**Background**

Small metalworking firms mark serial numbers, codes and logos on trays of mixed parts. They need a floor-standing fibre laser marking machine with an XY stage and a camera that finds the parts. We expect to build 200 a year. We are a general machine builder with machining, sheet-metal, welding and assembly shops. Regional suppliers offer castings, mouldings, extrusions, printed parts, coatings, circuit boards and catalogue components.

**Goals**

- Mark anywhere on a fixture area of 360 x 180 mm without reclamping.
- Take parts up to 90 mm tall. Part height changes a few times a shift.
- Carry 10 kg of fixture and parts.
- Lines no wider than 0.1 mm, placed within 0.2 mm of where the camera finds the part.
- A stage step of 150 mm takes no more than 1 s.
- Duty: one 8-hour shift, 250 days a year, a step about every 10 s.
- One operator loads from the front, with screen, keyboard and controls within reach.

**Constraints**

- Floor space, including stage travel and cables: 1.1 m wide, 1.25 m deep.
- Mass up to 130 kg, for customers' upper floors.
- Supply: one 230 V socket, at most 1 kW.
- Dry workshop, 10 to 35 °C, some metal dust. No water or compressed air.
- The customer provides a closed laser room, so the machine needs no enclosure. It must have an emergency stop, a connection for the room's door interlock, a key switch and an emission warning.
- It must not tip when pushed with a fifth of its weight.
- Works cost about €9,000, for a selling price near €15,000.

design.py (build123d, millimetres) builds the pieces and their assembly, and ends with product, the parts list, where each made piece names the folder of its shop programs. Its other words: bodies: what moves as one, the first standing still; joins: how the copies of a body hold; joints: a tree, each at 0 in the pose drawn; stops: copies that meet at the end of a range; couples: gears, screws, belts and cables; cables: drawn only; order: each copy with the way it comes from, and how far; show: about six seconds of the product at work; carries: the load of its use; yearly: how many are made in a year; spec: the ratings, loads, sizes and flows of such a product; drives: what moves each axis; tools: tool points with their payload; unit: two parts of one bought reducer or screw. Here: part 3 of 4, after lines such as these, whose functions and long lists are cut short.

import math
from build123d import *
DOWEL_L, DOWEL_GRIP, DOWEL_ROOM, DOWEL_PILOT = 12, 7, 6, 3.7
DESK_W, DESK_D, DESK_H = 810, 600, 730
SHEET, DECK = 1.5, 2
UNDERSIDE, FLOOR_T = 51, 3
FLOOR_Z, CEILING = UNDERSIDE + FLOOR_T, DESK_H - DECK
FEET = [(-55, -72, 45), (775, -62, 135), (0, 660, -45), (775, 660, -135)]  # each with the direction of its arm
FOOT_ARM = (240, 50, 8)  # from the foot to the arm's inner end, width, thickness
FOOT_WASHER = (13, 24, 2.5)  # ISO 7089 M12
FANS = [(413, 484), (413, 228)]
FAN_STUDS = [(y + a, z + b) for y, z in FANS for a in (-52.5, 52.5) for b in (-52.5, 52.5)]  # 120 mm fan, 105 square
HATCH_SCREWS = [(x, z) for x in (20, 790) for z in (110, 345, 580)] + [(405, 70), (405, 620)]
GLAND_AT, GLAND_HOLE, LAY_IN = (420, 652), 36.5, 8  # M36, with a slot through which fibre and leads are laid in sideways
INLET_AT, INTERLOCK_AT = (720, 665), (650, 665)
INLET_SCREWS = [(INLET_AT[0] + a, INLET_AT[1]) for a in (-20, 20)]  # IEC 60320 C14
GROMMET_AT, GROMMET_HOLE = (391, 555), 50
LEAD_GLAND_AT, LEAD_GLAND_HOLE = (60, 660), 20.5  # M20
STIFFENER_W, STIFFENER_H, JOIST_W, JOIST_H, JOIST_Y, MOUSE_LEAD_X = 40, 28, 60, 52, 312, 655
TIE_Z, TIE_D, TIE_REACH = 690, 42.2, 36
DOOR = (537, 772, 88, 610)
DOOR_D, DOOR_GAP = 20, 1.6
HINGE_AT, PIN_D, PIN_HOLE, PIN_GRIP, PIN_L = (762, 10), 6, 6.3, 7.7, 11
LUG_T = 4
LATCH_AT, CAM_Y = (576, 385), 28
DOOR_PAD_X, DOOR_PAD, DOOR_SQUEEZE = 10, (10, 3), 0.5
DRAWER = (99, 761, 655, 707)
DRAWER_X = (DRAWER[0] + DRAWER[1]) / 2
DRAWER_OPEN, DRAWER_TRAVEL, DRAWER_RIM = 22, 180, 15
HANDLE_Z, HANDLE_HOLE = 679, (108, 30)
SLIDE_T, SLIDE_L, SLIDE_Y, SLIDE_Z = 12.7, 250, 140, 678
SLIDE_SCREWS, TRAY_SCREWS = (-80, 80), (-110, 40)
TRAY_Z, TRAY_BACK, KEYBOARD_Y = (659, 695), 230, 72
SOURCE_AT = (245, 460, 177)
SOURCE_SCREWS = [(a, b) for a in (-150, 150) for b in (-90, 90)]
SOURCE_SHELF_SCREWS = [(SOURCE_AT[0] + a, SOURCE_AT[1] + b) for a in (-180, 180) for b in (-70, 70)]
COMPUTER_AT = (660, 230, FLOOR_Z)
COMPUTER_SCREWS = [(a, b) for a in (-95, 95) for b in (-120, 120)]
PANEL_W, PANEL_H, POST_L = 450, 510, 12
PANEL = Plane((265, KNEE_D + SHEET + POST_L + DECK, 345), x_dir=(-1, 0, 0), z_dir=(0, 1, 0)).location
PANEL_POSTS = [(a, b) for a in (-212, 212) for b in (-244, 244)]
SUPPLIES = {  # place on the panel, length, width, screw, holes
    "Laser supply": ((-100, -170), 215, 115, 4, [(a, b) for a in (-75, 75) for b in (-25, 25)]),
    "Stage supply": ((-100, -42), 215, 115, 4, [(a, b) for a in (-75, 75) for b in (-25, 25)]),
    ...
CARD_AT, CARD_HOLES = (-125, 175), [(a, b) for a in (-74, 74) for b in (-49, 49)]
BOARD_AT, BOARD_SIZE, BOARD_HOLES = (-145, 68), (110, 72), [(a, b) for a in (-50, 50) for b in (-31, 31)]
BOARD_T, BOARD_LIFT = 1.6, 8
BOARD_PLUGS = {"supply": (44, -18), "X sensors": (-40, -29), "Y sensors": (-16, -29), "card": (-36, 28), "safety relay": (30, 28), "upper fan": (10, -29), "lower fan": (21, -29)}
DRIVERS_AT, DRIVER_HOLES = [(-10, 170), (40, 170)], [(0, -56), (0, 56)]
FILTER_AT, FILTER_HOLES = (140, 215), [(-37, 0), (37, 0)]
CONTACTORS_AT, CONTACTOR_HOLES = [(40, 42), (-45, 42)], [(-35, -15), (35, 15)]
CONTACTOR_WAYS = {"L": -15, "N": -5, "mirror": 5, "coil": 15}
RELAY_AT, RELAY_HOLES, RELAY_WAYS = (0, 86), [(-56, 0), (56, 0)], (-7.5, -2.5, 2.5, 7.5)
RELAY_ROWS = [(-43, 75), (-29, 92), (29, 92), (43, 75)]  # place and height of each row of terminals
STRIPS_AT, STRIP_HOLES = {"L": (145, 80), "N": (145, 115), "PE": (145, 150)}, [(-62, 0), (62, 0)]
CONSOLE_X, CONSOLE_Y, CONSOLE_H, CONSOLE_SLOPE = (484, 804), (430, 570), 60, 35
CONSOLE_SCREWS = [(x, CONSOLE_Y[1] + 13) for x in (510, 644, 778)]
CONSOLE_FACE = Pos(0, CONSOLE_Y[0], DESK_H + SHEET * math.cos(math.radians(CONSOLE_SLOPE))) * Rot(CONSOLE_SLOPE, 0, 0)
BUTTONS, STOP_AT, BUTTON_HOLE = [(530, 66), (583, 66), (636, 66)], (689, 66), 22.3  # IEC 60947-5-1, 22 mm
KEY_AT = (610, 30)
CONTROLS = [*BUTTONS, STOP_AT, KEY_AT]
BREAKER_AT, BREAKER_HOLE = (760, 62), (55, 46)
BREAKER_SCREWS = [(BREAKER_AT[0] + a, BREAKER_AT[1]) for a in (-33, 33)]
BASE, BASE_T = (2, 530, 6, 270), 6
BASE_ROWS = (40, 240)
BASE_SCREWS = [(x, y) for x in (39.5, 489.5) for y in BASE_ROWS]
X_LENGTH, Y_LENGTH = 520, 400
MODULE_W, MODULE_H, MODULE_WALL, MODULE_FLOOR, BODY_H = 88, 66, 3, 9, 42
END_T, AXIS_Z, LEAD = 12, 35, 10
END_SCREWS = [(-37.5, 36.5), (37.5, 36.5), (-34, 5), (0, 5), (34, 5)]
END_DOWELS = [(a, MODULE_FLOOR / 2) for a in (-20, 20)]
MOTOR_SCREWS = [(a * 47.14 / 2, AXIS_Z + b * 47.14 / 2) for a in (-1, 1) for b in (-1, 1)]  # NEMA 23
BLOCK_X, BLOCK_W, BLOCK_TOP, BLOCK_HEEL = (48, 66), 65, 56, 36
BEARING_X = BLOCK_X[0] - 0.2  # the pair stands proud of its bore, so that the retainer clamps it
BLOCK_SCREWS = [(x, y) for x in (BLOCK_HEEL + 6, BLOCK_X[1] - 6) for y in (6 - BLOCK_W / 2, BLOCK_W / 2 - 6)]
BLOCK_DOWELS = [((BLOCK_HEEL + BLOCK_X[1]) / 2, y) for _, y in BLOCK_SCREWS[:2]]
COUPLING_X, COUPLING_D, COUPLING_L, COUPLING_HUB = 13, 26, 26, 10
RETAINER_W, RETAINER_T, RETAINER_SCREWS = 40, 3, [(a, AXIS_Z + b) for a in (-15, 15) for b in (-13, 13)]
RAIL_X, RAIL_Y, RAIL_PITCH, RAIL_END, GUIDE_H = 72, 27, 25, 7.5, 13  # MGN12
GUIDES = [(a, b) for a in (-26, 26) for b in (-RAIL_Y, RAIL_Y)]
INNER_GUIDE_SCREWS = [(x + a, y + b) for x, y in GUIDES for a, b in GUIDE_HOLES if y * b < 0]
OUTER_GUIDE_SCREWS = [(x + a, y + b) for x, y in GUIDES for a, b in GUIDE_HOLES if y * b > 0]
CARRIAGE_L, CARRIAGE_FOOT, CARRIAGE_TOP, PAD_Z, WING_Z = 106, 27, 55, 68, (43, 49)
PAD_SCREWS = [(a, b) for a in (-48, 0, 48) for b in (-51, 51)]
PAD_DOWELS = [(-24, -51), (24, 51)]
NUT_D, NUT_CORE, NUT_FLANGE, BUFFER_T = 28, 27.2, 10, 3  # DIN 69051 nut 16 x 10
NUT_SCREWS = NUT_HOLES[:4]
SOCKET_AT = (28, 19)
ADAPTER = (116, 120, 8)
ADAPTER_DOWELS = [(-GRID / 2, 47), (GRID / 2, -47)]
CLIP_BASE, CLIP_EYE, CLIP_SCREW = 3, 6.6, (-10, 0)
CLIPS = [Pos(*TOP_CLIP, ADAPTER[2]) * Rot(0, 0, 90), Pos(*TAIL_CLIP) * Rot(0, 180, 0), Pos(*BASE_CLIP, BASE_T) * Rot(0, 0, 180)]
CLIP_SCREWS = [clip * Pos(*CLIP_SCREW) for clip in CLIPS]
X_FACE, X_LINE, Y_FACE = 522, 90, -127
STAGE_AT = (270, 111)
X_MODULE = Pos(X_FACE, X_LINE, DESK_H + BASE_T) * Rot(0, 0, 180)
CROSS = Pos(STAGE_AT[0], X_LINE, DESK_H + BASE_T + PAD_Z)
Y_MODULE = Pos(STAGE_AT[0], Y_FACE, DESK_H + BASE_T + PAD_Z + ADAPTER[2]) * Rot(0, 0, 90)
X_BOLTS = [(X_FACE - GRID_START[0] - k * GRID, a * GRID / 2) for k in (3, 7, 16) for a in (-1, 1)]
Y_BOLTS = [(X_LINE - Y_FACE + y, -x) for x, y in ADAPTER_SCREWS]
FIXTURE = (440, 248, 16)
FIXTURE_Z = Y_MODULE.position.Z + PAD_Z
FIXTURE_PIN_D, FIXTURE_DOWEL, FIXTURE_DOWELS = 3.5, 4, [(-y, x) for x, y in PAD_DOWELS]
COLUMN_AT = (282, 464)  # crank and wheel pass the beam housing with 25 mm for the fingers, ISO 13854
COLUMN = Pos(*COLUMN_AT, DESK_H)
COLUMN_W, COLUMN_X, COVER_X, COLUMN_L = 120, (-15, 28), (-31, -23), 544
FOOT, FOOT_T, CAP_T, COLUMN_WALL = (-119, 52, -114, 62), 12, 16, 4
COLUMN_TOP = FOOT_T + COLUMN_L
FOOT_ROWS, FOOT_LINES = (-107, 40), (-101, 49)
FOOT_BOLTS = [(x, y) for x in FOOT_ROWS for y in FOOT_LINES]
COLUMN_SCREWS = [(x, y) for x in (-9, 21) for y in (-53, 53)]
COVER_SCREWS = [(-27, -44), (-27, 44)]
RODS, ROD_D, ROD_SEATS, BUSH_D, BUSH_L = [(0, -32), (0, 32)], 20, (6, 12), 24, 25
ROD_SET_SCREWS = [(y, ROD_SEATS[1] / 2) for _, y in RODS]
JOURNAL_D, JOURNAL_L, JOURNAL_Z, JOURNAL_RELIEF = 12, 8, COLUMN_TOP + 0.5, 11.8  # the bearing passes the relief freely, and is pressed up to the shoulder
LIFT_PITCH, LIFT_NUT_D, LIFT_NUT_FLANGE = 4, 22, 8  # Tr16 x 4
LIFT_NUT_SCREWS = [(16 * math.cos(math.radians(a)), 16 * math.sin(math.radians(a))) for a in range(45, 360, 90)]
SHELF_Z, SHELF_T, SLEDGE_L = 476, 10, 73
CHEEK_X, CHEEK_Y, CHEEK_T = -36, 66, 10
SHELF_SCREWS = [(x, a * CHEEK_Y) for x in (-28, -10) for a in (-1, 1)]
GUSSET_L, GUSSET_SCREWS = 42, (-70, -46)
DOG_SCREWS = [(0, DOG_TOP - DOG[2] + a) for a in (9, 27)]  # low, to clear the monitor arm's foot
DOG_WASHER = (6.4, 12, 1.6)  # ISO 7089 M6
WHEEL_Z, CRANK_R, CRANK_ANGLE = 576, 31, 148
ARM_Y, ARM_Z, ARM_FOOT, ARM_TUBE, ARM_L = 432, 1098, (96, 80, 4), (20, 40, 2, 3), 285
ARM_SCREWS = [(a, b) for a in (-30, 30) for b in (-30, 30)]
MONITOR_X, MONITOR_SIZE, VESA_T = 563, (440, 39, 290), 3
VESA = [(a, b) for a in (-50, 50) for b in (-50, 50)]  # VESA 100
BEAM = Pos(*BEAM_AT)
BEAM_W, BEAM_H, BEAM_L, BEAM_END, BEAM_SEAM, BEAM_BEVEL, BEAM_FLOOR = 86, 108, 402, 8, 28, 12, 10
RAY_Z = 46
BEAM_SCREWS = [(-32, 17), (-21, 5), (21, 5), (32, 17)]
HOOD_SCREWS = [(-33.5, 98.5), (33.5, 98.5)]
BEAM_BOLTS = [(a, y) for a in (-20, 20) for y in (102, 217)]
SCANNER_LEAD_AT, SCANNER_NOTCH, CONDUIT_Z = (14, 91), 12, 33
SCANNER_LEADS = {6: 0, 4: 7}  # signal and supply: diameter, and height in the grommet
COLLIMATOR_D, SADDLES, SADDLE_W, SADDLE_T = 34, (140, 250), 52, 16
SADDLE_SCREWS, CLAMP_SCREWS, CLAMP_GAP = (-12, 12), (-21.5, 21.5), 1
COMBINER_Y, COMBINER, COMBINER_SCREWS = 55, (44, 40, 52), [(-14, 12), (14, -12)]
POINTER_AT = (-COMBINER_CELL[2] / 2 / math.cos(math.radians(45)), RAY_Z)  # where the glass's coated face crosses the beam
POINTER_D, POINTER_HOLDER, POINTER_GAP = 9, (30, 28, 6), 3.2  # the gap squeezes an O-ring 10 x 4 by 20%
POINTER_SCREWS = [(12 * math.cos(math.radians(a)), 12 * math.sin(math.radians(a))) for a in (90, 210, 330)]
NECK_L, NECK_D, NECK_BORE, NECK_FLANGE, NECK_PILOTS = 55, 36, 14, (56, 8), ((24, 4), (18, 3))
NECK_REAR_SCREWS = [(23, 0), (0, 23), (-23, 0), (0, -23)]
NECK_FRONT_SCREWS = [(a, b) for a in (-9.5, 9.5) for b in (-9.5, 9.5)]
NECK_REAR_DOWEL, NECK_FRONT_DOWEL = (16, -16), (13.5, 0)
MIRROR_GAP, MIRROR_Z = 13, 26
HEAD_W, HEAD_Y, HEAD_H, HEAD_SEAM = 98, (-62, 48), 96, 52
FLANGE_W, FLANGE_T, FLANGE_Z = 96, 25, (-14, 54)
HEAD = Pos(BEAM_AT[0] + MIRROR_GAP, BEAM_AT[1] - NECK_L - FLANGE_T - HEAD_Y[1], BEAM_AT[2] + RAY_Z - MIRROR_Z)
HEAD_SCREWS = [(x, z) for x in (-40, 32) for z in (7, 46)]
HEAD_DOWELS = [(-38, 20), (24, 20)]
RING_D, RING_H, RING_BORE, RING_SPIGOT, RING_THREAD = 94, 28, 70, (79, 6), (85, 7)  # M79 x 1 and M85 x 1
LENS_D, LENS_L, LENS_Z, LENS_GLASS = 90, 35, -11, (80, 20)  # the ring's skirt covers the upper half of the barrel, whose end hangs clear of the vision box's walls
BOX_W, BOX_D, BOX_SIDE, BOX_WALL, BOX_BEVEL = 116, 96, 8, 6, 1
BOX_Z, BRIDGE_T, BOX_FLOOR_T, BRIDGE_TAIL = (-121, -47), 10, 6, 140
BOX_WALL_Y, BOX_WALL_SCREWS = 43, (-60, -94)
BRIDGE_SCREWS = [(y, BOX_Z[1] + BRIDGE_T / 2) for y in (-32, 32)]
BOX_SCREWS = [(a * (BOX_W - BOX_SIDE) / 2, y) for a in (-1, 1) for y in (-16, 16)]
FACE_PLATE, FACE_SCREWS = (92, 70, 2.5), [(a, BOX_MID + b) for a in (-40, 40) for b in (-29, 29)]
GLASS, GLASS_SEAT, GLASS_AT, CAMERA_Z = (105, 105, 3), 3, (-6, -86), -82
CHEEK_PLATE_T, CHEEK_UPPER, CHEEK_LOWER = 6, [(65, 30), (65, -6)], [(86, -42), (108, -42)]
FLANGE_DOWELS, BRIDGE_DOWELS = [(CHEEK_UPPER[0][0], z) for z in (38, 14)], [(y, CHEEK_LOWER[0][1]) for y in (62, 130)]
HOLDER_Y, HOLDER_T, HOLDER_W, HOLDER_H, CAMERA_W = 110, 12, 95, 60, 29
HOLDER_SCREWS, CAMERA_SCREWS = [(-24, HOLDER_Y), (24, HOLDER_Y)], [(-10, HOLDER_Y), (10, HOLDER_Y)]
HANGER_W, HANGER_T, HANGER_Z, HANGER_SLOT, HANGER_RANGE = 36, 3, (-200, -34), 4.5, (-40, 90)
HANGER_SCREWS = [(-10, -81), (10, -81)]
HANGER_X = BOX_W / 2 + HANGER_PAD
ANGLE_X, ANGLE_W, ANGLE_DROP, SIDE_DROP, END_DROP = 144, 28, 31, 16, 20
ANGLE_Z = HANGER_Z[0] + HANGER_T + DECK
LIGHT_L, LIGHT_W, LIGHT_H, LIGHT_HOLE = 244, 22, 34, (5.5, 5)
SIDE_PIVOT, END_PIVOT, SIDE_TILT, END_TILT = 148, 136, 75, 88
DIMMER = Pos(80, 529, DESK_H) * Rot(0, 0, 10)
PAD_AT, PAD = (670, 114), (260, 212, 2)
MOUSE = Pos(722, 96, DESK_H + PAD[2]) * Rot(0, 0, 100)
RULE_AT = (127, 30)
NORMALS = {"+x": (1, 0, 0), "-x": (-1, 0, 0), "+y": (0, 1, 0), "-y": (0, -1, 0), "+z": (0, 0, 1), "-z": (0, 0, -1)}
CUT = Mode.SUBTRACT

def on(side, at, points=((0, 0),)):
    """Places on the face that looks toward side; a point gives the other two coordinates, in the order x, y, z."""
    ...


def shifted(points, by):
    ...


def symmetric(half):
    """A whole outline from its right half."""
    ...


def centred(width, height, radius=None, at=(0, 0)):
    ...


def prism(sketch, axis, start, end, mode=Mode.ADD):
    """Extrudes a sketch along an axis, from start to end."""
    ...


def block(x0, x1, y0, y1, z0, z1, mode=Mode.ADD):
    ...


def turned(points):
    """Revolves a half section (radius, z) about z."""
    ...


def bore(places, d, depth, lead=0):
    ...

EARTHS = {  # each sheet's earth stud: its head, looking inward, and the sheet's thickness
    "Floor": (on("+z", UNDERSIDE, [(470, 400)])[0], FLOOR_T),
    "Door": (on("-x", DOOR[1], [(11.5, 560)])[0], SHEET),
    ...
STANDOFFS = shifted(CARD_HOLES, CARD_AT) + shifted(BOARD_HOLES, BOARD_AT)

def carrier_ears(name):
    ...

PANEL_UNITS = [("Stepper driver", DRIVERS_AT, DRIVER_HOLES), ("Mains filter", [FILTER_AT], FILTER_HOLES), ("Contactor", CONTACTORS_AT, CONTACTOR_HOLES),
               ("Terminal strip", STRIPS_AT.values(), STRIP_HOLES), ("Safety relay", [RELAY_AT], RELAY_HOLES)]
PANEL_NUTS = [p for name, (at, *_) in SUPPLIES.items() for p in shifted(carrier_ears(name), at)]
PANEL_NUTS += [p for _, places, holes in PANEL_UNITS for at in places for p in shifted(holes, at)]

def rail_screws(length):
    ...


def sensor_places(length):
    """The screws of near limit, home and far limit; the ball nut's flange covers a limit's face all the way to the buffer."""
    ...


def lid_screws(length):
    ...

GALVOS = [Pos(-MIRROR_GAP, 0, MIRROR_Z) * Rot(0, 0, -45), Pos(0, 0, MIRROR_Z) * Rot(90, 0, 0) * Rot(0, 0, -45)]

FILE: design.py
def make_field_lens():
    r, glass, lip = LENS_D / 2, LENS_GLASS[0] / 2, 2 - LENS_L
    with BuildPart() as barrel:  # M85 x 1
        turned([(36, 6), (RING_THREAD[0] / 2, 6), (RING_THREAD[0] / 2, 0), (r, 0), (r, 1 - LENS_L), (r - 1, -LENS_L), (glass - 2, -LENS_L), (glass - 2, lip),
                (glass, lip), (glass, lip + LENS_GLASS[1]), (36, lip + LENS_GLASS[1])])
    return barrel.part


def make_camera():
    with BuildPart() as camera:
        prism(centred(CAMERA_W, CAMERA_W, 2), "y", -14, 28)
        bore(on("-y", -14), 25.4, 6)  # C-mount
        bore(on("-z", -CAMERA_W / 2, [(x, 0) for x, _ in CAMERA_SCREWS]), 3, 5)
        prism(centred(14, 8, 2), "y", 28, 40)
    return camera.part


def make_camera_lens():
    with BuildPart() as lens:
        turned([(0, -4), (12.7, -4), (12.7, 0), (14, 0), (14, 8), (17, 8), (17, 20), (16, 20), (16, 26), (17, 26), (17, 56), (14, 56), (13, 50), (0, 50)])
    return lens.part


LIGHT_ENDS = on("-x", -LIGHT_L / 2, symmetric([LIGHT_HOLE])) + on("+x", LIGHT_L / 2, symmetric([LIGHT_HOLE]))


def make_bar_light():
    """Along x, shining toward -z."""
    w, h, end = LIGHT_W / 2, LIGHT_H / 2, LIGHT_L / 2
    with BuildPart() as light:
        prism(centred(LIGHT_W, LIGHT_H, 1.5), "x", -end, end)
        for y in (-5.5, 0, 5.5):
            block(2 - end, end - 2, y - 1.2, y + 1.2, h - 3, h, CUT)
        for way in (-1, 1):
            block(2 - end, end - 2, way * w, way * (w - 0.6), 1, 2, CUT)
        block(3 - end, end - 3, 1 - w, w - 1, 0.8 - h, 2.8 - h, CUT)
        block(3 - end, end - 3, 2 - w, w - 2, -h, 1 - h, CUT)
        bore(LIGHT_ENDS, 4, 8)
    return light.part


# ---------------------------------------------------------------- Where each copy stands, in the order of assembly

PLACES, BODIES, JOINS = {}, {"frame": []}, []
HOME = [Location()]
ALONG_X = Rot(0, 90, 0)
TIE_LUG = Pos(COLUMN_AT[0] + FOOT_ROWS[1] + JOIST_W / 2, GROMMET_AT[1], TIE_Z)
SCREW_STANDARDS = {"Cap": "ISO4762", "Button": "ISO7380", "Countersunk": "ISO10642", "Set": "ISO4026"}


class Bench:
    """A group that is built step by step, in its own frame."""

    def __init__(self, name, frame=Location(), body="frame", steps=None):
        self.name, self.frame, self.body, self.steps = name, frame, body, [] if steps is None else steps

    def place(self, piece, places=HOME, body=None):
        """Stands copies of a piece at these places, and gives their names."""
        have = PLACES.setdefault(piece, [])
        names = [f"{piece}-{len(have) + k + 1}" for k in range(len(places))]
        have += [self.frame * place for place in places]
        BODIES.setdefault(body or self.body, []).extend(names)
        return names

    def direction(self, way):
        return [round(v, 6) for v in (self.frame * Pos(NORMALS.get(way, way))).position - self.frame.position]

    def step(self, names, way="+z", travel=80):
        """way: the side that they come from, or a list of moves from their place outward."""
        self.steps.append({"put": names, **({"path": [self.direction(w) for w in way]} if isinstance(way, list) else {"from": self.direction(way), "travel": travel})})
        return names

    def put(self, piece, way="+z", places=HOME, travel=80, body=None, join=None):
        names = self.step(self.place(piece, places, body), way, travel)
        JOINS.extend([name, other, join[0]] for name in names for other in (join or ())[1:])
        return names[0]

    def screws(self, kind, m, length, side, at, points=((0, 0),), body=None, onward=()):
        """Screws in the stage, lift, head and latch are set with medium threadlocker. onward: further moves, where the way in isn't straight."""
        way = [tuple(Vector(NORMALS[side]) * (length + 14)), *onward] if onward else side
        return self.put(f"{kind} screw M{m}x{length}", way, on(side, at, points), length + 4, body)

    def earth(self, sheet, onward=()):
        """A pressed-in stud on a masked spot, with lug, toothed washer and nut."""
        head, t = EARTHS[sheet]
        inward = (head * Pos(0, 0, 1)).position - head.position
        self.put("Earth stud", tuple(-inward), [head], 20, join=("press", f"{sheet}-1"))
        for piece, z in (("Earth lug", 0), ("Toothed washer", 1), ("Nut M4", 1.5)):
            self.put(piece, [tuple(inward * 30), *onward], [head * Pos(0, 0, t + z)])

    def take(self, group, way="+z", travel=150):
        self.steps.append({"group": group.name, "steps": group.steps})
        self.step(["@" + group.name], way, travel)

    def within(self, frame, body="frame"):
        """The same bench, with places given in another frame."""
        return Bench(self.name, frame, body, self.steps)


def weld_cabinet(line):
    """MIG seams, ground flush outside; nuts are projection welded and studs stud welded."""
    floor = line.put("Floor")
    line.put("Foot arm", "-z", [Pos(x, y) * Rot(0, 0, turn) for x, y, turn in FEET], 40, join=("weld", floor))
    line.put("Clinch nut", "-z", on("-z", UNDERSIDE, SOURCE_SHELF_SCREWS + shifted(COMPUTER_SCREWS, COMPUTER_AT)), 20, join=("press", floor))
    line.earth("Floor")  # its lug and nut go on after coating

    front = Bench("front wrap")
    wrap = front.put("Front wrap")
    front.put("Weld stud", "+x", on("+x", SHEET, FAN_STUDS), 900, join=("weld", wrap))
    front.put("Hinge lug", "+y", [Pos(*HINGE_AT, z) for z in (DOOR[2] - DOOR_GAP - LUG_T, DOOR[3] + DOOR_GAP)], 650, join=("weld", wrap))
    front.put("Door keeper", "+y", [Pos(DOOR[0], 0, LATCH_AT[1])], 650, join=("weld", wrap))
    line.take(front, "+z")
    JOINS.append([wrap, floor, "weld"])
    toe = line.put("Toe cover", "+y", travel=650, join=("weld", floor, wrap))
    arch = line.put("Knee arch", [(0.5, 0, 0), (0, 0, 700)], join=("weld", floor, wrap))

    knee = Bench("knee wall")
    wall = knee.put("Knee wall", join=("weld", floor, wrap, toe, arch))
    knee.within(PANEL).put("Weld post", "+z", on("+z", -DECK - POST_L, PANEL_POSTS), join=("weld", wall))
    line.take(knee, "+z", 700)

    rear = Bench("rear wrap")
    back = rear.put("Rear wrap", join=("weld", floor, wrap))
    rear.put("Clinch nut", "-y", on("-y", DESK_D - SHEET, HATCH_SCREWS), 650, join=("press", back))
    line.take(rear, "+z", 700)

    deck = Bench("desk top")
    top = deck.put("Desk top", join=("weld", wrap, back))
    deck.put("Stage stiffener", "-z", [Pos(0, y, CEILING) for y in BASE_ROWS], join=("weld", top))
    joist = deck.put("Cross joist", "-z", [Pos(0, JOIST_Y, CEILING)], join=("weld", top))
    deck.put("Column stiffener", "-z", [Pos(COLUMN_AT[0] + x, 0, CEILING) for x in FOOT_ROWS], join=("weld", top, joist))
    deck.put("Tie lug", "-z", [TIE_LUG], join=("weld", "Column stiffener-2"))
    for k in (0, 1):
        deck.put("Weld nut M6", "-z", on("-z", CEILING - DECK, BASE_SCREWS[k::2]), join=("weld", f"Stage stiffener-{k + 1}"))
        deck.put("Weld nut M8", "-z", on("-z", CEILING - DECK, shifted(FOOT_BOLTS[2 * k : 2 * k + 2], COLUMN_AT)), join=("weld", f"Column stiffener-{k + 1}"))
    for x, turn in ((DRAWER[0], 0), (DRAWER[1], 180)):
        side = deck.within(Pos(x, SLIDE_Y, SLIDE_Z) * Rot(0, 0, turn))
        rail = side.put("Drawer rail", "-z", join=("weld", "Stage stiffener-1", "Stage stiffener-2"))
        side.put("Clinch nut", "-x", on("-x", -SHEET, [(y, 0) for y in SLIDE_SCREWS]), 120, join=("press", rail))
    deck.put("Clinch nut", "-z", on("-z", CEILING, CONSOLE_SCREWS), join=("press", top))
    line.take(deck, "+z")

    seat = UNDERSIDE - FOOT_ARM[2] - FOOT_WASHER[2]
    for k, (x, y, _) in enumerate(FEET):
        foot = Bench(f"foot {k + 1}", Pos(x, y))
        foot.put("Levelling foot")
        foot.put("Foot nut", "+z", [Pos(0, 0, seat - 6)])
        foot.put("Foot washer", "+z", [Pos(0, 0, seat)])
        line.take(foot, "-z", 40)


def fit_door_and_drawer(line):
    door, latch = Bench("door", body="door"), [Pos(LATCH_AT[0], 0, LATCH_AT[1])]
    leaf = door.put("Door")
    door.put("Door pad", "+y", on("-y", SHEET, [(DOOR[0] + DOOR_PAD_X, LATCH_AT[1])]), join=("glue", leaf))
    door.earth("Door", [(0, 40, 0)])
    door.step(door.place("Latch body", latch) + door.place("Latch lever", latch, "latch"), "-y")
    door.put("Latch nut", "+y", on("+y", SHEET, [LATCH_AT]))
    line.put("Hinge washer", "+y", [Pos(*HINGE_AT, DOOR[2] - DOOR_GAP)], 650)
    line.take(door, "-y")
    for head in (DOOR[2] + SHEET, DOOR[3] + DOOR_GAP + LUG_T):
        line.put("Hinge pin", [(0, 0, 12), (0, 40, 0), (0, 0, 300 - head), (0, 600, 0)], on("-z", head, [HINGE_AT]))
        line.put("Hinge clip", "+y", [Pos(*HINGE_AT, head - PIN_GRIP - 0.72) * Rot(0, 0, -90)], 650)
    line.put("Latch cam", "+y", on("-y", CAM_Y + LUG_T, [LATCH_AT]), 650, "latch")
    line.put("Cam washer", "+y", on("+y", CAM_Y + LUG_T, [LATCH_AT]), 650, "latch")
    line.screws("Cap", 4, 8, "+y", CAM_Y + LUG_T + 1, [LATCH_AT], "latch")

    sides = [line.within(Pos(x, SLIDE_Y, SLIDE_Z) * Rot(0, turn, 0)) for x, turn in ((DRAWER[0], 0), (DRAWER[1], 180))]
    for side in sides:
        side.step(side.place("Slide outer") + side.place("Slide inner", body="drawer"), "-y", 300)
        side.screws("Button", 4, 6, "+x", 1.5, [(y, 0) for y in SLIDE_SCREWS], onward=[(0, -300, 0)])
    drawer = Bench("drawer", body="drawer")
    tray = drawer.put("Drawer tray")
    face = drawer.put("Drawer front", "-y", join=("weld", tray))
    drawer.put("Drawer handle", "-y", [Pos(DRAWER_X, -DRAWER_OPEN, HANDLE_Z)], join=("snap", face))
    drawer.put("Keyboard", "+z", [Pos(DRAWER_X, KEYBOARD_Y, TRAY_Z[0] + SHEET)], join=("rests", tray))
    line.take(drawer, "-y", 320)
    for side, up in zip(sides, (1, -1)):
        for y in TRAY_SCREWS:  # driven from the front with the drawer pulled out
            side.screws("Button", 4, 8, "+x", SLIDE_T + SHEET, [(y, 0)], "drawer", [(0, 0, 8 * up), (0, 130 - y, 0), (0, 0, -150 * up), (0, 360, 0)])

def fit_in_rear_wall(line, piece, nut, at):
    line.put(piece, "+y", on("+y", DESK_D, [at]))
    line.put(nut, [(0, -20, 0), (0, 0, -100), (0, 80, 0)], on("-y", DESK_D - SHEET, [at]))


def fit_electrics(line):
    line.put("Fan", [(60, 0, 0), (0, 300, 0)], on("+x", SHEET, FANS))
    line.put("Fan nut", "+x", on("+x", SHEET + 25, FAN_STUDS), 16)
    line.put("Mains inlet", [(0, -12, 0), (0, 0, -120), (0, 80, 0)], on("+y", DESK_D - SHEET, [INLET_AT]))
    line.screws("Button", 3, 6, "+y", DESK_D, INLET_SCREWS)
    fit_in_rear_wall(line, "Signal socket", "Socket nut", INTERLOCK_AT)
    fit_in_rear_wall(line, "Lead gland", "Lead gland nut", LEAD_GLAND_AT)
    line.put("Desk grommet", "+z", on("+z", DESK_H, [GROMMET_AT]), join=("snap", "Desk top-1"))

    panel = Bench("electrical panel", PANEL)
    plate = panel.put("Electrical panel")
    panel.put("Standoff", "-z", on("+z", -DECK, STANDOFFS), join=("press", plate))
    panel.put("Clinch nut", "-z", on("-z", -DECK, PANEL_NUTS), join=("press", plate))
    panel.earth("Electrical panel")
    for size, (name, (at, _, _, m, holes)) in zip(("Large", "Large", "Medium", "Small", "Small"), SUPPLIES.items()):
        unit = Bench(name.lower(), PANEL * Pos(*at))
        unit.put(f"{size} carrier")
        unit.put(name, "+z", [Pos(0, 0, DECK)])
        unit.screws("Button", m, 6, "-z", 0, holes)
        panel.take(unit)
        panel.screws("Button", 4, 8, "+z", DECK, shifted(carrier_ears(name), at))
    for name, places, holes in PANEL_UNITS:
        panel.put(name, "+z", [Pos(*at) for at in places])
        panel.screws("Button", 4, 8, "+z", 3, [p for at in places for p in shifted(holes, at)])
    for name, at, holes in (("Marking card", CARD_AT, CARD_HOLES), ("Interface board", BOARD_AT, BOARD_HOLES)):
        panel.put(name, "+z", [Pos(*at, BOARD_LIFT)])
        panel.screws("Button", 3, 6, "+z", BOARD_LIFT + BOARD_T, shifted(holes, at))
    line.take(panel, "+y", 420)
    line.within(PANEL).screws("Cap", 5, 10, "+z", 0, PANEL_POSTS)

    source = Bench("laser source", Pos(*SOURCE_AT))
    shelf = source.put("Source shelf")
    source.put("Clinch nut", "-z", on("-z", -SHEET, SOURCE_SCREWS), 140, join=("press", shelf))
    source.put("Laser source")
    source.screws("Cap", 4, 8, "+z", 4, SOURCE_SCREWS)
    line.take(source, [(0, 0, 35), (0, 300, 0)])
    line.screws("Button", 4, 8, "+z", FLOOR_Z + SHEET, SOURCE_SHELF_SCREWS, onward=[(0, 0, 30), (0, 260, 0)])
    line.put("Computer", [(0, 0, 35), (0, 560, 0)], [Pos(*COMPUTER_AT)])
    line.screws("Button", 4, 8, "+z", FLOOR_Z + 2, shifted(COMPUTER_SCREWS, COMPUTER_AT), onward=[(0, 0, 30), (0, 540, 0)])


def fit_console(line):
    console = Bench("console")
    hood = console.put("Console hood")
    for x, side in ((CONSOLE_X[0], "-x"), (CONSOLE_X[1] - SHEET, "+x")):
        console.put("Console end", side, [Pos(x, 0, 0)], join=("weld", hood))
    console.earth("Console hood", [(0, 0, -80)])
    face = console.within(CONSOLE_FACE)
    face.put("Button panel")
    face.put("Push button", "+z", on("+z", 1, BUTTONS))
    face.put("Stop button", "+z", on("+z", 1, [STOP_AT]))
    face.put("Key switch", "+z", on("+z", 1, [KEY_AT]))
    face.put("Button nut", "-z", on("-z", -SHEET, CONTROLS))
    face.put("Breaker", "-z", [Pos(*BREAKER_AT)])
    face.screws("Button", 3, 6, "+z", 0, BREAKER_SCREWS)
    line.take(console, "+z")
    line.screws("Button", 4, 8, "+z", DESK_H + SHEET, CONSOLE_SCREWS)


def build_module(line, axis, frame, base, length, at, bolts):
    """One linear module on the body base, with its carriage at that distance from the motor."""
    module, slide, spindle = line.within(frame, base), f"{axis} carriage", f"{axis} screw"

    def shaft(*stations):
        return [Pos(x, 0, AXIS_Z) * ALONG_X for x in stations]

    body = module.put(f"{axis} body")
    module.screws("Cap", 6, 12, "+z", MODULE_FLOOR - 4.5, bolts)
    module.put("Dowel", "+z", on("+z", MODULE_FLOOR - DOWEL_GRIP, BLOCK_DOWELS), join=("press", body))
    module.put(f"{axis} rail", "+z", [Pos(RAIL_X, y, MODULE_FLOOR) for y in (-RAIL_Y, RAIL_Y)])
    module.screws("Cap", 3, 10, "+z", MODULE_FLOOR + 3.5, rail_screws(length))
    module.put("Axis sensor", "+z", on("+z", MODULE_FLOOR, sensor_places(length)))
    module.screws("Countersunk", 3, 12, "+z", MODULE_FLOOR + 5.5, sensor_places(length))
    module.put("Signal socket", "-y", on("-y", -MODULE_W / 2, [SOCKET_AT]))
    module.put("Socket nut", [(0, 20, 0), (0, 0, 60)], on("+y", MODULE_WALL - MODULE_W / 2, [SOCKET_AT]))

    support = Bench(f"{axis} bearing block", frame, base)
    housing = support.put("Bearing block")
    for x in (BEARING_X + 8, BEARING_X):
        support.step(support.place("Fixed bearing outer", shaft(x)) + support.place("Fixed bearing inner", shaft(x), spindle), "-x")
    support.put("Bearing retainer", "-x")
    support.screws("Cap", 3, 10, "-x", BEARING_X - RETAINER_T, RETAINER_SCREWS)
    support.put("Buffer", "+x", shaft(BLOCK_X[1]), join=("glue", housing))
    module.take(support)
    module.screws("Cap", 5, 50, "+z", BLOCK_TOP - 5.5, BLOCK_SCREWS)

    runner = Bench(f"{axis} carriage", frame * Pos(at, 0, 0), slide)
    carriage = runner.put("Carriage")
    runner.put("Guide block", "-z", on("+z", MODULE_FLOOR, GUIDES))
    runner.screws("Cap", 3, 30, "+z", WING_Z[1], INNER_GUIDE_SCREWS)
    runner.screws("Cap", 3, 8, "+z", CARRIAGE_FOOT, OUTER_GUIDE_SCREWS)
    thread = Bench(f"{axis} ball screw", runner.frame, slide)  # the floating bearing is pressed on by its inner ring, while the journal is free
    _, screw = thread.step(thread.place(f"{axis} ball nut") + thread.place(f"{axis} ball screw", shaft(-at), spindle))
    journal = shaft(length - END_T - at)
    _, inner = thread.step(thread.place("Floating bearing outer", journal, base) + thread.place("Floating bearing inner", journal, spindle), "+x")
    runner.take(thread, "+x", length)
    runner.screws("Cap", 5, 16, "+x", CARRIAGE_L / 2 + 5, NUT_SCREWS)
    module.take(runner, "+x", length)
    module.put("Locknut", "-x", shaft(BEARING_X - 8), 60, spindle)
    coupling = module.put("Coupling", "-x", shaft(COUPLING_X), 60, spindle, ("clamp", screw))

    far = Bench(f"{axis} end plate", frame * Pos(length - END_T, 0, 0), base)
    plate = far.put("End plate")
    far.put("Dowel", "-x", on("-x", DOWEL_GRIP, END_DOWELS), join=("press", plate))
    far.put("Buffer", "-x", shaft(-BUFFER_T), join=("glue", plate))
    module.take(far, "+x")
    module.screws("Cap", 4, 14, "+x", length - 4.5, END_SCREWS)

    near = Bench(f"{axis} motor plate", frame, base)
    plate = near.put("Motor plate")
    near.put("Dowel", "+x", on("+x", END_T - DOWEL_GRIP, END_DOWELS), join=("press", plate))
    module.take(near, "-x")
    module.screws("Cap", 4, 14, "-x", 4.5, END_SCREWS)
    _, rotor = module.step(module.place("Motor stator", shaft(0)) + module.place("Motor rotor", shaft(0), spindle), "-x")
    module.screws("Cap", 4, 14, "-x", -5, MOTOR_SCREWS)
    JOINS.extend([[coupling, rotor, "clamp"], [inner, screw, "press"]])
    module.put(f"{axis} lid", "+x", travel=length)
    module.screws("Countersunk", 3, 8, "+z", MODULE_H, lid_screws(length))
    return carriage


def build_stage(line):
    line.put("Base plate", "+z", [Pos(0, 0, DESK_H)])
    line.screws("Countersunk", 6, 16, "+z", DESK_H + BASE_T, BASE_SCREWS)
    line.put("Mouse pad", "+z", [Pos(*PAD_AT, DESK_H)], join=("rests", "Desk top-1"))
    line.put("Steel rule", "+z", [Pos(*RULE_AT, DESK_H + BASE_T)], join=("rests", "Base plate-1"))
    carriage = build_module(line, "X", X_MODULE, "frame", X_LENGTH, X_FACE - STAGE_AT[0], X_BOLTS)
    cross = line.within(CROSS, "X carriage")
    cross.put("Dowel", "+z", on("+z", -DOWEL_GRIP, PAD_DOWELS), join=("press", carriage))
    saddle = Bench("cross adapter", CROSS, "X carriage")
    adapter = saddle.put("Cross adapter")
    for bench, side, clip, screw in zip((saddle, saddle, line.within(Pos(0, 0, DESK_H))), ("+z", "-z", "+z"), CLIPS, CLIP_SCREWS):
        bench.put("Cable clip", side, [clip])
        bench.put("Countersunk screw M4x8", side, [screw * Pos(0, 0, CLIP_BASE)], 20)
    cross.take(saddle)
    cross.screws("Countersunk", 5, 16, "+z", ADAPTER[2], [p for p in PAD_SCREWS if p[0]])
    cross.put("Dowel", "+z", on("+z", ADAPTER[2] - DOWEL_GRIP, ADAPTER_DOWELS), join=("press", adapter))
    carriage = build_module(line, "Y", Y_MODULE, "X carriage", Y_LENGTH, STAGE_AT[1] - Y_FACE, Y_BOLTS)
    table = line.within(Pos(*STAGE_AT, FIXTURE_Z), "Y carriage")
    table.put("Dowel", "+z", on("+z", FIXTURE_DOWEL - DOWEL_L, FIXTURE_DOWELS), join=("press", carriage))
    table.put("Fixture plate")
    table.screws("Countersunk", 5, 25, "+z", FIXTURE[2], [(y, x) for x, y in PAD_SCREWS])


def build_column(line):
    column = Bench("column", COLUMN)
    column.put("Column foot")
    column.step(column.place("Thrust bearing seat", [Pos(0, 0, 5)]) + column.place("Thrust bearing washer", [Pos(0, 0, 11)], "lift screw"))
    column.put("Guide rod", "+z", on("+z", FOOT_T - ROD_SEATS[0], RODS))
    column.screws("Countersunk", 6, 16, "-z", 0, RODS)
    profile = column.put("Column")
    column.screws("Cap", 5, 20, "-z", 5.5, COLUMN_SCREWS)
    column.put("Height scale", "-y", [Pos(0, -COLUMN_W / 2, 34)], join=("glue", profile))
    dog = column.within(COLUMN, "lift stop")
    dog.put("Lift stop", "-x")
    dog.put("Stop washer", "+x", on("+x", COLUMN_X[1], DOG_SCREWS))
    dog.screws("Cap", 6, 16, "+x", COLUMN_X[1] + DOG_WASHER[2], DOG_SCREWS)

    sledge = Bench("lift carriage", COLUMN * Pos(0, 0, SHELF_Z), "head")
    carriage = sledge.put("Lift carriage")
    for side, z in (("+z", -BUSH_L), ("-z", -SLEDGE_L)):
        sledge.put("Guide bush", side, on("+z", z, RODS), join=("press", carriage))
    _, screw = sledge.step(sledge.place("Lift nut", [Pos(0, 0, -SLEDGE_L)]) + sledge.place("Lift screw", [Pos(0, 0, -SHELF_Z) * Rot(0, 0, CRANK_ANGLE)], "lift screw"), "-z", 220)
    sledge.screws("Cap", 4, 16, "-z", -SLEDGE_L - LIFT_NUT_FLANGE, LIFT_NUT_SCREWS)
    # The upper bearing is pressed on by its inner ring, while the screw's lower end stands on the anvil
    journal = [Pos(0, 0, JOURNAL_Z - SHELF_Z)]
    _, inner = sledge.step(sledge.place("Lift bearing outer", journal, "frame") + sledge.place("Lift bearing inner", journal, "lift screw"))
    JOINS.append([inner, screw, "press"])
    column.take(sledge, "+z", 600)
    column.put("Column cover", "-x")
    column.screws("Cap", 4, 16, "-z", 4.5, COVER_SCREWS)

    column.put("Column cap", "+z", [Pos(0, 0, COLUMN_TOP)])
    column.screws("Cap", 5, 20, "+z", COLUMN_TOP + CAP_T - 5.5, COLUMN_SCREWS)
    column.screws("Cap", 4, 20, "+z", COLUMN_TOP + CAP_T - 4.5, COVER_SCREWS)
    column.screws("Set", 6, 16, "+x", ROD_D / 2 + 16, shifted(ROD_SET_SCREWS, (0, COLUMN_TOP)))
    crank = column.within(COLUMN * Pos(0, 0, WHEEL_Z) * Rot(0, 0, CRANK_ANGLE), "lift screw")
    crank.put("Hand wheel")
    crank.screws("Set", 5, 10, "+x", 14, [(0, 8)])
    crank.put("Crank handle", "+z", [Pos(CRANK_R, 0, 37)])
    line.take(column)
    line.screws("Countersunk", 8, 25, "+z", DESK_H + FOOT_T, shifted(FOOT_BOLTS, COLUMN_AT))

    shelf = Bench("lift shelf", COLUMN * Pos(0, 0, SHELF_Z), "head")
    shelf.put("Lift shelf")
    shelf.put("Gusset", "-z", [Pos(0, a * CHEEK_Y, 0) for a in (-1, 1)])
    shelf.screws("Countersunk", 5, 20, "+z", SHELF_T, [(x, a * CHEEK_Y) for x in GUSSET_SCREWS for a in (-1, 1)])
    line.take(shelf, "-x", 300)
    line.within(shelf.frame, "head").screws("Cap", 5, 20, "+z", SHELF_T, SHELF_SCREWS)


def build_beam(line):
    beam, rear = Bench("beam housing", BEAM, "head"), BEAM_END + BEAM_L
    beam.put("Beam base")
    nose = Bench("beam front plate", BEAM, "head")
    front = nose.put("Beam front plate")
    nose.put("Dowel", "-y", on("-y", DOWEL_GRIP, shifted([NECK_REAR_DOWEL], (0, RAY_Z))), join=("press", front))
    beam.take(nose, "-y")
    beam.screws("Cap", 4, 16, "-y", 4, BEAM_SCREWS)
    beam.put("Scanner gland", "+z", [Pos(SCANNER_LEAD_AT[0], 0, SCANNER_LEAD_AT[1])])

    head, inlet, back = Bench("scan head", HEAD, "head"), (-MIRROR_GAP, MIRROR_Z), HEAD_Y[1] + FLANGE_T
    plate = head.put("Head flange")
    head.put("Dowel", "+y", on("+y", back - DOWEL_GRIP, shifted([NECK_FRONT_DOWEL], inlet)), join=("press", plate))
    head.put("Neck", "+y", on("-y", back + NECK_L, [inlet]))
    head.screws("Cap", 4, 30, "-y", HEAD_Y[1] + 5, shifted(NECK_FRONT_SCREWS, inlet))
    head.put("Dowel", "-y", on("-y", HEAD_Y[1] + DOWEL_GRIP, HEAD_DOWELS), join=("press", plate))
    unit = [name for piece in ("Scan head body", "Scan head lid", "Scan head heat sink", "Galvo block") for name in head.place(piece)]
    unit += head.place("Galvo card", [Pos(0, -10, 0) * Rot(0, 0, turn) * Pos(10 - HEAD_W / 2, 0, 0) for turn in (0, 180)]) + head.place("Galvo stator", GALVOS)
    head.step(unit + head.place("Galvo rotor", GALVOS[:1], "first mirror") + head.place("Galvo rotor", GALVOS[1:], "second mirror"), "-y")
    head.screws("Cap", 4, 25, "+y", back - 7, HEAD_SCREWS)
    head.put("Lens ring", "-z")
    head.step(head.place("Field lens", [Pos(0, 0, LENS_Z)]) + head.place("Field lens glass", [Pos(0, 0, LENS_Z - LENS_L + 2)]), "-z")
    beam.take(head, "-y")
    beam.screws("Cap", 4, 16, "+y", BEAM_END, shifted(NECK_REAR_SCREWS, (0, RAY_Z)))

    pointer = Bench("combiner", BEAM * Pos(0, COMBINER_Y, 0), "head")
    mount = pointer.put("Combiner mount")
    pointer.put("Combiner glass", "+z", [Pos(0, 0, RAY_Z) * Rot(0, 0, 45) * Rot(90, 0, 0)], join=("glue", mount))
    face, t = COMBINER[0] / 2, POINTER_HOLDER[2]
    pointer.put("Pointer ring", "+x", on("+x", face + POINTER_GAP / 2, [POINTER_AT]))
    aim = Bench("pointer holder", pointer.frame * Pos(face + POINTER_GAP, *POINTER_AT), "head")
    aim.put("Pointer holder")
    aim.put("Red pointer", "+x", on("-x", t))
    aim.screws("Set", 3, 10, "+y", (POINTER_D - 0.1) / 2 + 10, [(t / 2, 0)])
    pointer.take(aim, "+x")
    pointer.screws("Cap", 3, 16, "+x", face + POINTER_GAP + t, shifted(POINTER_SCREWS, POINTER_AT))
    beam.take(pointer)
    beam.screws("Cap", 4, 12, "-z", 4.5, shifted(COMBINER_SCREWS, (0, COMBINER_Y)))
    beam.put("Collimator saddle", "+z", [Pos(0, y, 0) for y in SADDLES])
    beam.screws("Cap", 4, 12, "-z", 4.5, [(x, y) for x in SADDLE_SCREWS for y in SADDLES])
    # The collimator is fast on the source's fibre, and comes out through the open hatch; the rear plate is dropped over fibre and leads by its slot
    collimator = beam.put("Collimator", "+z", on("+y", 95, [(0, RAY_Z)]))
    beam.put("Collimator cap", "+z", [Pos(0, y, 0) for y in SADDLES], join=("clamp", collimator))
    beam.screws("Cap", 4, 30, "+z", RAY_Z + 23, [(x, y) for x in CLAMP_SCREWS for y in SADDLES])
    beam.put("Beam cover", "+y", travel=BEAM_L + 20)
    tail = Bench("beam rear plate", BEAM * Pos(0, rear, 0), "head")
    tail.put("Beam rear plate")
    tail.put("Conduit gland", "+y", on("+y", BEAM_END, [(0, CONDUIT_Z)]))
    tail.put("Gland nut", "-y", on("-y", 0, [(0, CONDUIT_Z)]))
    beam.take(tail, "+y")
    beam.screws("Cap", 4, 16, "+y", rear + BEAM_END - 4, BEAM_SCREWS)
    beam.screws("Cap", 3, 16, "+y", rear + BEAM_END, HOOD_SCREWS)
    line.take(beam, "+z", 250)
    line.within(BEAM, "head").screws("Cap", 5, 20, "-z", -SHELF_T, BEAM_BOLTS)
    # Fibre and leads are lifted from the hatch through the rear wall's slot, and the halves of gland and nut closed round them; each is drawn as one
    fit_in_rear_wall(line, "Conduit gland", "Gland nut", GLAND_AT)


def build_vision(line):
    box, half = Bench("vision box", HEAD, "head"), BOX_W / 2
    wall_screws = [(a * BOX_WALL_Y, z) for a in (-1, 1) for z in BOX_WALL_SCREWS]
    left = box.put("Vision left side")
    box.put("Vision front wall", "+x", [Pos(0, -BOX_WALL_Y, 0)])
    box.put("Vision rear wall", "+x", [Pos(0, BOX_WALL_Y, 0)])
    box.screws("Countersunk", 3, 16, "-x", -half, wall_screws)
    box.put("Dichroic plate", "+x", [Pos(-0.5, *GLASS_AT) * Rot(45, 0, 0)], 120, join=("glue", left))
    box.put("Vision right side", "+x")
    box.screws("Countersunk", 3, 16, "+x", half, wall_screws)
    box.put("Vision floor", "-z")
    box.screws("Countersunk", 3, 12, "-z", BOX_Z[0] - BOX_FLOOR_T, BOX_SCREWS)
    box.put("Vision bridge")
    for side, way in (("-x", -1), ("+x", 1)):
        box.screws("Countersunk", 3, 16, side, way * half, BRIDGE_SCREWS)
    face = -BOX_WALL_Y - BOX_WALL / 2
    box.put("Vision face plate", "-y", [Pos(0, face, 0)])
    box.screws("Countersunk", 3, 6, "-y", face - FACE_PLATE[2], FACE_SCREWS)
    box.put("Camera holder", "-z")
    box.screws("Cap", 4, 12, "+z", BOX_Z[1] + BRIDGE_T - 4.5, HOLDER_SCREWS)
    eye = Bench("camera", HEAD * Pos(0, HOLDER_Y, CAMERA_Z), "head")
    eye.put("Camera")
    eye.put("Camera lens", "-y", on("-y", -14))
    box.take(eye, [(0, 7, 0), (0, 0, 3), (0, 110, 0)])
    box.screws("Cap", 3, 14, "-z", BOX_Z[1] - HOLDER_H, CAMERA_SCREWS)
    cheeks = [(box.put("Vision cheek", side, [Pos(way * (FLANGE_W + CHEEK_PLATE_T) / 2 - CHEEK_PLATE_T / 2, 0, 0)]), side, way) for side, way in (("-x", -1), ("+x", 1))]

    def pin_cheeks(bench, dowels, screws):
        """The dowels stay in the cheeks, which come off sideways."""
        for cheek, side, way in cheeks:
            bench.put("Dowel", side, on(side, way * (FLANGE_W / 2 + DOWEL_GRIP - DOWEL_L), dowels), join=("press", cheek))
            bench.screws("Cap", 4, 12, side, way * (FLANGE_W / 2 + CHEEK_PLATE_T), screws)

    pin_cheeks(box, BRIDGE_DOWELS, CHEEK_LOWER)
    line.take(box, [(0, 0, -120), (0, -400, 0)])
    head = line.within(HEAD, "head")
    pin_cheeks(head, FLANGE_DOWELS, CHEEK_UPPER)

    lights = Bench("light frame", HEAD, "lights")

    def light(bench, turn, reach, drop, tilt, hole, way):
        place = [Rot(0, 0, turn) * Pos(0, -reach, ANGLE_Z - drop) * Rot(tilt, 0, 0) * Pos(0, -hole * LIGHT_HOLE[0], -LIGHT_HOLE[1])]
        bench.step(bench.place("Bar light", place) + bench.place("Bar light diffuser", [place[0] * Pos(0, 0, 1.8 - LIGHT_H / 2)]), way)

    for turn in (0, 180):
        side = lights.within(HEAD * Rot(0, 0, turn), "lights")
        side.put("Light angle", "+z", [Pos(-ANGLE_X, 0, ANGLE_Z)])
        if not turn:
            for end in (0, 180):
                light(side, end, END_PIVOT, END_DROP, END_TILT, -1, "+x")
        side.screws("Button", 4, 8, "-x", -LIGHT_L / 2 - DECK, [(a * END_PIVOT, ANGLE_Z - END_DROP) for a in (-1, 1)])
        side.put("Light hanger", [(32, 0, 0), (0, 0, 200)], [Rot(0, 0, 180)])
        side.screws("Button", 4, 10, "+z", ANGLE_Z, [(-ANGLE_X, 0)])
        side.put("Nut M4", "-z", on("-z", HANGER_Z[0], [(-ANGLE_X, 0)]))
        light(side, -90, SIDE_PIVOT, SIDE_DROP, SIDE_TILT, 1, "-z")
        for end, way in (("-y", -1), ("+y", 1)):
            side.screws("Button", 4, 8, end, way * (LIGHT_L / 2 + DECK), [(-SIDE_PIVOT, ANGLE_Z - SIDE_DROP)])
    line.take(lights, [(0, 0, -100), (0, -400, 0)])
    for side, way in (("-x", -1), ("+x", 1)):
        head.screws("Cap", 4, 12, side, way * (HANGER_X + HANGER_T), HANGER_SCREWS)


def fit_monitor_and_desk(line):
    root, back = COLUMN_AT[0] + COLUMN_X[1], ARM_Y - ARM_TUBE[0] / 2 - VESA_T
    arm = Bench("monitor arm")
    tube = arm.put("Arm tube", "+z", [Pos(root + ARM_FOOT[2], ARM_Y, ARM_Z)])
    arm.put("Arm foot", "-x", [Pos(root, COLUMN_AT[1], ARM_Z)], join=("weld", tube))
    arm.put("Monitor plate", "-y", [Pos(MONITOR_X, back, ARM_Z)], join=("weld", tube))
    line.take(arm, "+x", 600)
    line.screws("Cap", 5, 12, "+x", root + ARM_FOOT[2], shifted(ARM_SCREWS, (COLUMN_AT[1], ARM_Z)))
    line.step(line.place("Monitor", [Pos(MONITOR_X, back, ARM_Z)]) + line.place("Screen", [Pos(MONITOR_X, back, ARM_Z)]), "+z", 500)
    line.screws("Button", 4, 10, "+y", back + VESA_T, shifted(VESA, (MONITOR_X, ARM_Z)))
    line.put("Light controller", "-x", [DIMMER], 200, join=("rests", "Desk top-1"))
    line.put("Mouse", "+x", [MOUSE], 200, join=("rests", "Mouse pad-1"))
    tie = line.place("Cable tie", [TIE_LUG * Pos(TIE_REACH, 0, -2.4)])
    line.steps.append({"put": tie, "in_place": "tied"})
    JOINS.append([*tie, "Tie lug-1", "linked"])
    hatch = Bench("rear panel")
    hatch.put("Rear panel")
    hatch.earth("Rear panel")
    line.take(hatch, "+y", 80)
    line.screws("Button", 4, 8, "+y", DESK_D + SHEET, HATCH_SCREWS)


LINE = Bench("marker")
for station in (weld_cabinet, fit_door_and_drawer, fit_electrics, build_stage, fit_console, build_column, build_beam, build_vision, fit_monitor_and_desk):
    station(LINE)


def copies(piece, part):
    return [place * part for place in PLACES[piece]]


# ---------------------------------------------------------------- Cables

CABLES, FIBRE_R = [], 105
CORE_D, CORES = 2.5, {"L": "#6b4226 plastic", "N": "#2a62c8 plastic", "PE": "green plastic"}


def run(corners, radius, body="frame", frame=Location()):
    """Points and directions along straight stretches with rounded corners."""
    line = [(frame * Pos(corner)).position for corner in corners]
    ways = [(b - a).normalized() for a, b in zip(line, line[1:])]
    points = [(line[0], ways[0])]
    for corner, before, after in zip(line[1:], ways, ways[1:]):
        setback = radius * math.tan(math.radians(before.get_angle(after)) / 2)
        points += [(corner - before * setback, before), (corner + after * setback, after)]
    return [[body, [round(v, 2) for v in p], [round(v, 4) for v in way]] for p, way in points + [(line[-1], ways[-1])]]


def cable(d, *runs, finish="black rubber"):
    CABLES.append({"d": d, "finish": finish, "through": [point for points in runs for point in points]})


def lead(d, *corners, body="frame", frame=Location(), finish="black rubber"):
    cable(d, run(corners, 3.5 * d, body, frame), finish=finish)


def terminal(at, u, v, height, level):
    """Two corners that come down from a level over the electrical panel to a terminal."""
    return [tuple((PANEL * Pos(at[0] + u, at[1] + v, w)).position) for w in (level, height)]


def supply(name, v, level=60):
    at, length = SUPPLIES[name][:2]
    return terminal(at, math.copysign(length / 2 - 7, -at[0]), v, DECK + 18, level)


def board(name, level=60):
    return terminal(BOARD_AT, *BOARD_PLUGS[name], BOARD_LIFT + BOARD_T, level)


def card(u, v, level=60):
    return terminal(CARD_AT, u, v, BOARD_LIFT + BOARD_T + 13, level)


def strip(core, way, row, level=60):
    return terminal(STRIPS_AT[core], 12 * way, 8 * row, 18, level)


def contactor(k, side, way, level=75):
    return terminal(CONTACTORS_AT[k], 22 * side, CONTACTOR_WAYS[way], 47, level)


def relay(row, way, level=116):
    u, height = RELAY_ROWS[row]
    return terminal(RELAY_AT, u, RELAY_WAYS[way], height - 5, level)


def driver(k, v, level=100):
    return terminal(DRIVERS_AT[k], 4, v, 76, level)


def console(at, depth, aside=0):
    """From the back of a button or of the breaker down through the desk."""
    return [tuple((CONSOLE_FACE * Pos(at[0] + aside, at[1], -w)).position) for w in (depth, 110)]


def link(d, start, end, finish="black rubber"):
    lead(d, *start[::-1], *end, finish=finish)


def mains_end(way, level):
    """Where a mains cable's sheath ends over the strips; its three cores go on, each to a screw of its own."""
    for k, (core, finish) in enumerate(CORES.items()):
        link(CORE_D, terminal(STRIPS_AT["N"], 12 * way, 2 * (k - 1), 72, 62), strip(core, way, 1, 42), finish)
    return terminal(STRIPS_AT["N"], 12 * way, 0, 72, level)


def grommet(lane, z):
    """A place in the desk's grommet: eight lanes in a ring, and one in the middle."""
    reach = 14 * (lane < 8)
    return GROMMET_AT[0] + reach * math.cos(lane * math.pi / 4), GROMMET_AT[1] + reach * math.sin(lane * math.pi / 4), z


def computer(z):
    x, y = COMPUTER_AT[0] - 48, COMPUTER_AT[1] + 158
    return [(x, y + 60, FLOOR_Z + z), (x, y, FLOOR_Z + z)]


def source(x, y, z):
    return [(SOURCE_AT[0] + reach, SOURCE_AT[1] + y, SOURCE_AT[2] + z) for reach in (x + 50, x)]


def earth(sheet, aside, rise, frame=Location()):
    head, t = EARTHS[sheet]
    return [tuple((frame * head * Pos(aside, 0, t + z)).position) for z in (rise, 1)]


def dimmer(x, y, z=14):
    return [tuple((DIMMER * Pos(x, reach, z)).position) for reach in (y, math.copysign(51, y))]


def wire_mains():
    grey, green = "grey plastic", CORES["PE"]
    inlet = [(INLET_AT[0], DESK_D - SHEET - 28, INLET_AT[1]), (INLET_AT[0], 520, INLET_AT[1])]
    lead(6, *console(BREAKER_AT, 50, 16), (776, 555, 600), (740, 470, 600), *inlet[::-1], finish=grey)
    lead(6, *console(BREAKER_AT, 50, -12), (748, 545, 560), *terminal(FILTER_AT, -22, 0, 30, 140), finish=grey)
    lead(3, *[(x - 8, y, z - 8) for x, y, z in inlet], *strip("PE", 0, 1, 132), finish=green)
    link(3, earth("Floor", -6.2, 340), strip("PE", -1, 1, 124), green)
    link(3, earth("Electrical panel", 6.2, 45, PANEL), strip("PE", 4, -1, 45), green)
    lead(3, *earth("Console hood", 6.2, 26)[::-1], (716, 542, 600), *strip("PE", -2, 1, 120), finish=green)
    # The rear panel's lead hangs in a bight, so that the panel can be stood aside
    lead(3, *earth("Rear panel", 6.2, 30)[::-1], (550, 560, 64), (555, 430, 64), (500, 440, 420), *strip("PE", -4, 1, 112), finish=green)
    lug, root = earth("Door", 6.2, 30)
    cable(3, run([root, lug, (lug[0], 25, 500)], 11, "door"), run([(775, 45, 380), (785, 50, 300), (785, 110, 300), (785, 130, 440), (700, 400, 440), *strip("PE", -3, 1, 116)], 11), finish=green)
    for k, (core, finish) in enumerate(CORES.items()):
        pole, rise = 30 - 10 * k, 4 * k
        link(CORE_D, terminal(FILTER_AT, 22, 12 - 12 * k, 30, 54 - rise), strip(core, 2, 1, 54 - rise), finish)
        for name, way, level in (("Control supply", -1, 42), ("Logic supply", -2, 56)):
            link(CORE_D, strip(core, way, -1, level + rise), supply(name, pole, level + rise), finish)
        if core == "PE":
            for name, way, level in (("Stage supply", -4, 110), ("Laser supply", -3, 114), ("Scanner supply", 0, 72)):
                link(CORE_D, strip(core, way, -1, level), supply(name, pole, level), finish)
            continue
        link(CORE_D, strip(core, -4, -1, 68 + rise), contactor(0, 1, core, 68 + rise), finish)
        link(CORE_D, contactor(0, -1, core, 68), contactor(1, 1, core, 68), finish)
        for name, level in (("Stage supply", 68), ("Laser supply", 80)):
            link(CORE_D, contactor(1, -1, core, level + rise), supply(name, pole, level + rise), finish)
        link(CORE_D, supply("Laser supply", pole, 44), supply("Scanner supply", pole, 44), finish)
    lead(6, *mains_end(1, 140)[::-1], (520, 420, 440), *computer(280))


def wire_safety():
    link(3, supply("Control supply", -20, 104), relay(3, 3, 104), "red plastic")
    for way, (at, aside) in enumerate(((STOP_AT, -4), (STOP_AT, 4), (BUTTONS[2], 4))):
        lead(4, *console(at, 32, aside), (at[0] + aside - 20, 530, 600), *relay(1, way, 150 + 6 * way))
    lead(4, (INTERLOCK_AT[0], DESK_D - 7, INTERLOCK_AT[1]), (INTERLOCK_AT[0], 560, INTERLOCK_AT[1]), *relay(1, 3, 140))
    for k, side, row in ((0, 1, 3), (1, -1, 0)):
        link(3, relay(row, 0, 92), contactor(k, side, "coil", 92))
        link(2, relay(row, 1, 98), contactor(k, side, "mirror", 98))
    link(2, contactor(0, -1, "mirror", 68), contactor(1, 1, "mirror", 68))
    link(3, relay(0, 3, 92), board("safety relay", 92))
    lead(4, *console(KEY_AT, 32), (560, 500, 560), *source(151, -36, 72))
    lead(3, *console(BUTTONS[2], 32, -4), (590, 520, 590), (430, 340, 330), *supply("Laser supply", -20, 112))

def wire_cabinet():
    grey, red = "grey plastic", "red plastic"
    for k in (0, 1):
        link(5, supply("Stage supply", -20 - 10 * k, 112 + 7 * k), driver(k, -42, 112 + 7 * k), red)
        link(4, card(72, 10 + 18 * k, 96 + 6 * k), driver(k, 40, 96 + 6 * k))
    lead(6, *supply("Laser supply", -30, 100)[::-1], (450, 325, 160), *source(153, 82, 32), finish=red)
    link(4, supply("Logic supply", -30, 125), card(72, -28, 125), red)
    link(4, supply("Control supply", -30, 90), board("supply", 90), red)
    link(5, board("card", 50), card(-30, -48, 50))
    lead(7, *card(-36, 46, 110)[::-1], *source(151, -54, 72), finish=grey)
    lead(4, *terminal(CARD_AT, -70, 0, BOARD_LIFT + BOARD_T + 11, 130)[::-1], (540, 430, 420), *computer(250))
    for k, (y, z) in enumerate(FANS):
        lead(3, (SHEET + 25, y - 56, z + 38), (55, y - 56, z + 38), (60, 338, 350 + 6 * k), *board(("upper fan", "lower fan")[k], 113 + 4 * k))
    lead(4, *console(BUTTONS[0], 32), (530, 520, 560), *computer(295))
    lead(4, *console(BUTTONS[1], 32), (563, 530, 600), *card(10, -48, 150))


def wire_head():
    x, z = GLAND_AT
    mouth = BEAM_END + BEAM_L - 6
    signal, power = [[(SCANNER_LEAD_AT[0], y, SCANNER_LEAD_AT[1] + rise) for y in (285, -50)] for rise in SCANNER_LEADS.values()]
    # Slit corrugated conduit; its bight behind the cabinet gives the lift 160 mm of slack. The fibre, the scanner's two leads
    # and the pointer's wires run through it unbroken; it is drawn smooth, and they end at its mouths
    cable(24, run([(0, mouth, CONDUIT_Z), (0, 548, CONDUIT_Z), (1, 548, -80)], FIBRE_R, "head", BEAM),
          [["frame", [160, 790, 900], [-0.1, -0.32, -0.94]]], run([(128, 734, z + 100), (100, 730, 370), (x, 730, 370), (x, 730, z), (x, DESK_D - 14, z)], FIBRE_R))
    outlet = source(163, 40, 60)[1]
    cable(7, run([outlet, (560, *outlet[1:]), (x, 440, z - 5), (x, DESK_D - 14, z - 5)], FIBRE_R), finish="yellow plastic")
    cable(7, run([(0, mouth, CONDUIT_Z + 7), (0, 390, CONDUIT_Z + 7), (0, 344, RAY_Z), (0, 330, RAY_Z)], FIBRE_R, "head", BEAM), finish="yellow plastic")
    lead(6, (x + 5, DESK_D - 14, z + 4), (x + 5, 480, z + 4), *card(25, 46, 130))
    lead(4, (x - 5, DESK_D - 14, z + 4), (x - 5, 540, z + 4), (70, 330, 330), *supply("Scanner supply", -30, 90))
    lead(2, (x - 1, DESK_D - 14, z + 8), (x - 1, 450, z + 8), *card(30, -48, 160))
    lead(6, (4, mouth, CONDUIT_Z - 4), (4, 380, CONDUIT_Z - 4), (24, 340, 55), *signal, body="head", frame=BEAM)
    lead(4, (-5, mouth, CONDUIT_Z - 3), (-5, 380, CONDUIT_Z - 3), (-22, 345, 55), *power, body="head", frame=BEAM)
    pointer = [(reach, COMBINER_Y + POINTER_AT[0], RAY_Z) for reach in (39, COMBINER[0] / 2 + POINTER_GAP + POINTER_HOLDER[2])]
    lead(2, (8, mouth, CONDUIT_Z + 3), (8, 390, CONDUIT_Z + 3), (39, 365, RAY_Z), *pointer, body="head", frame=BEAM)
    # The camera's lead hangs beside the column
    cable(4, run([(0, HOLDER_Y + 40, CAMERA_Z), (0, 172, CAMERA_Z), (118, 200, CAMERA_Z - 20), (118, 218, CAMERA_Z - 110)], 14, "head", HEAD),
          run([(305, 396, 860), (319, 397, 748), (330, 462, 748), (*grommet(4, 0)[:2], 790), grommet(4, 600), (540, 520, 420), *computer(220)], 20))
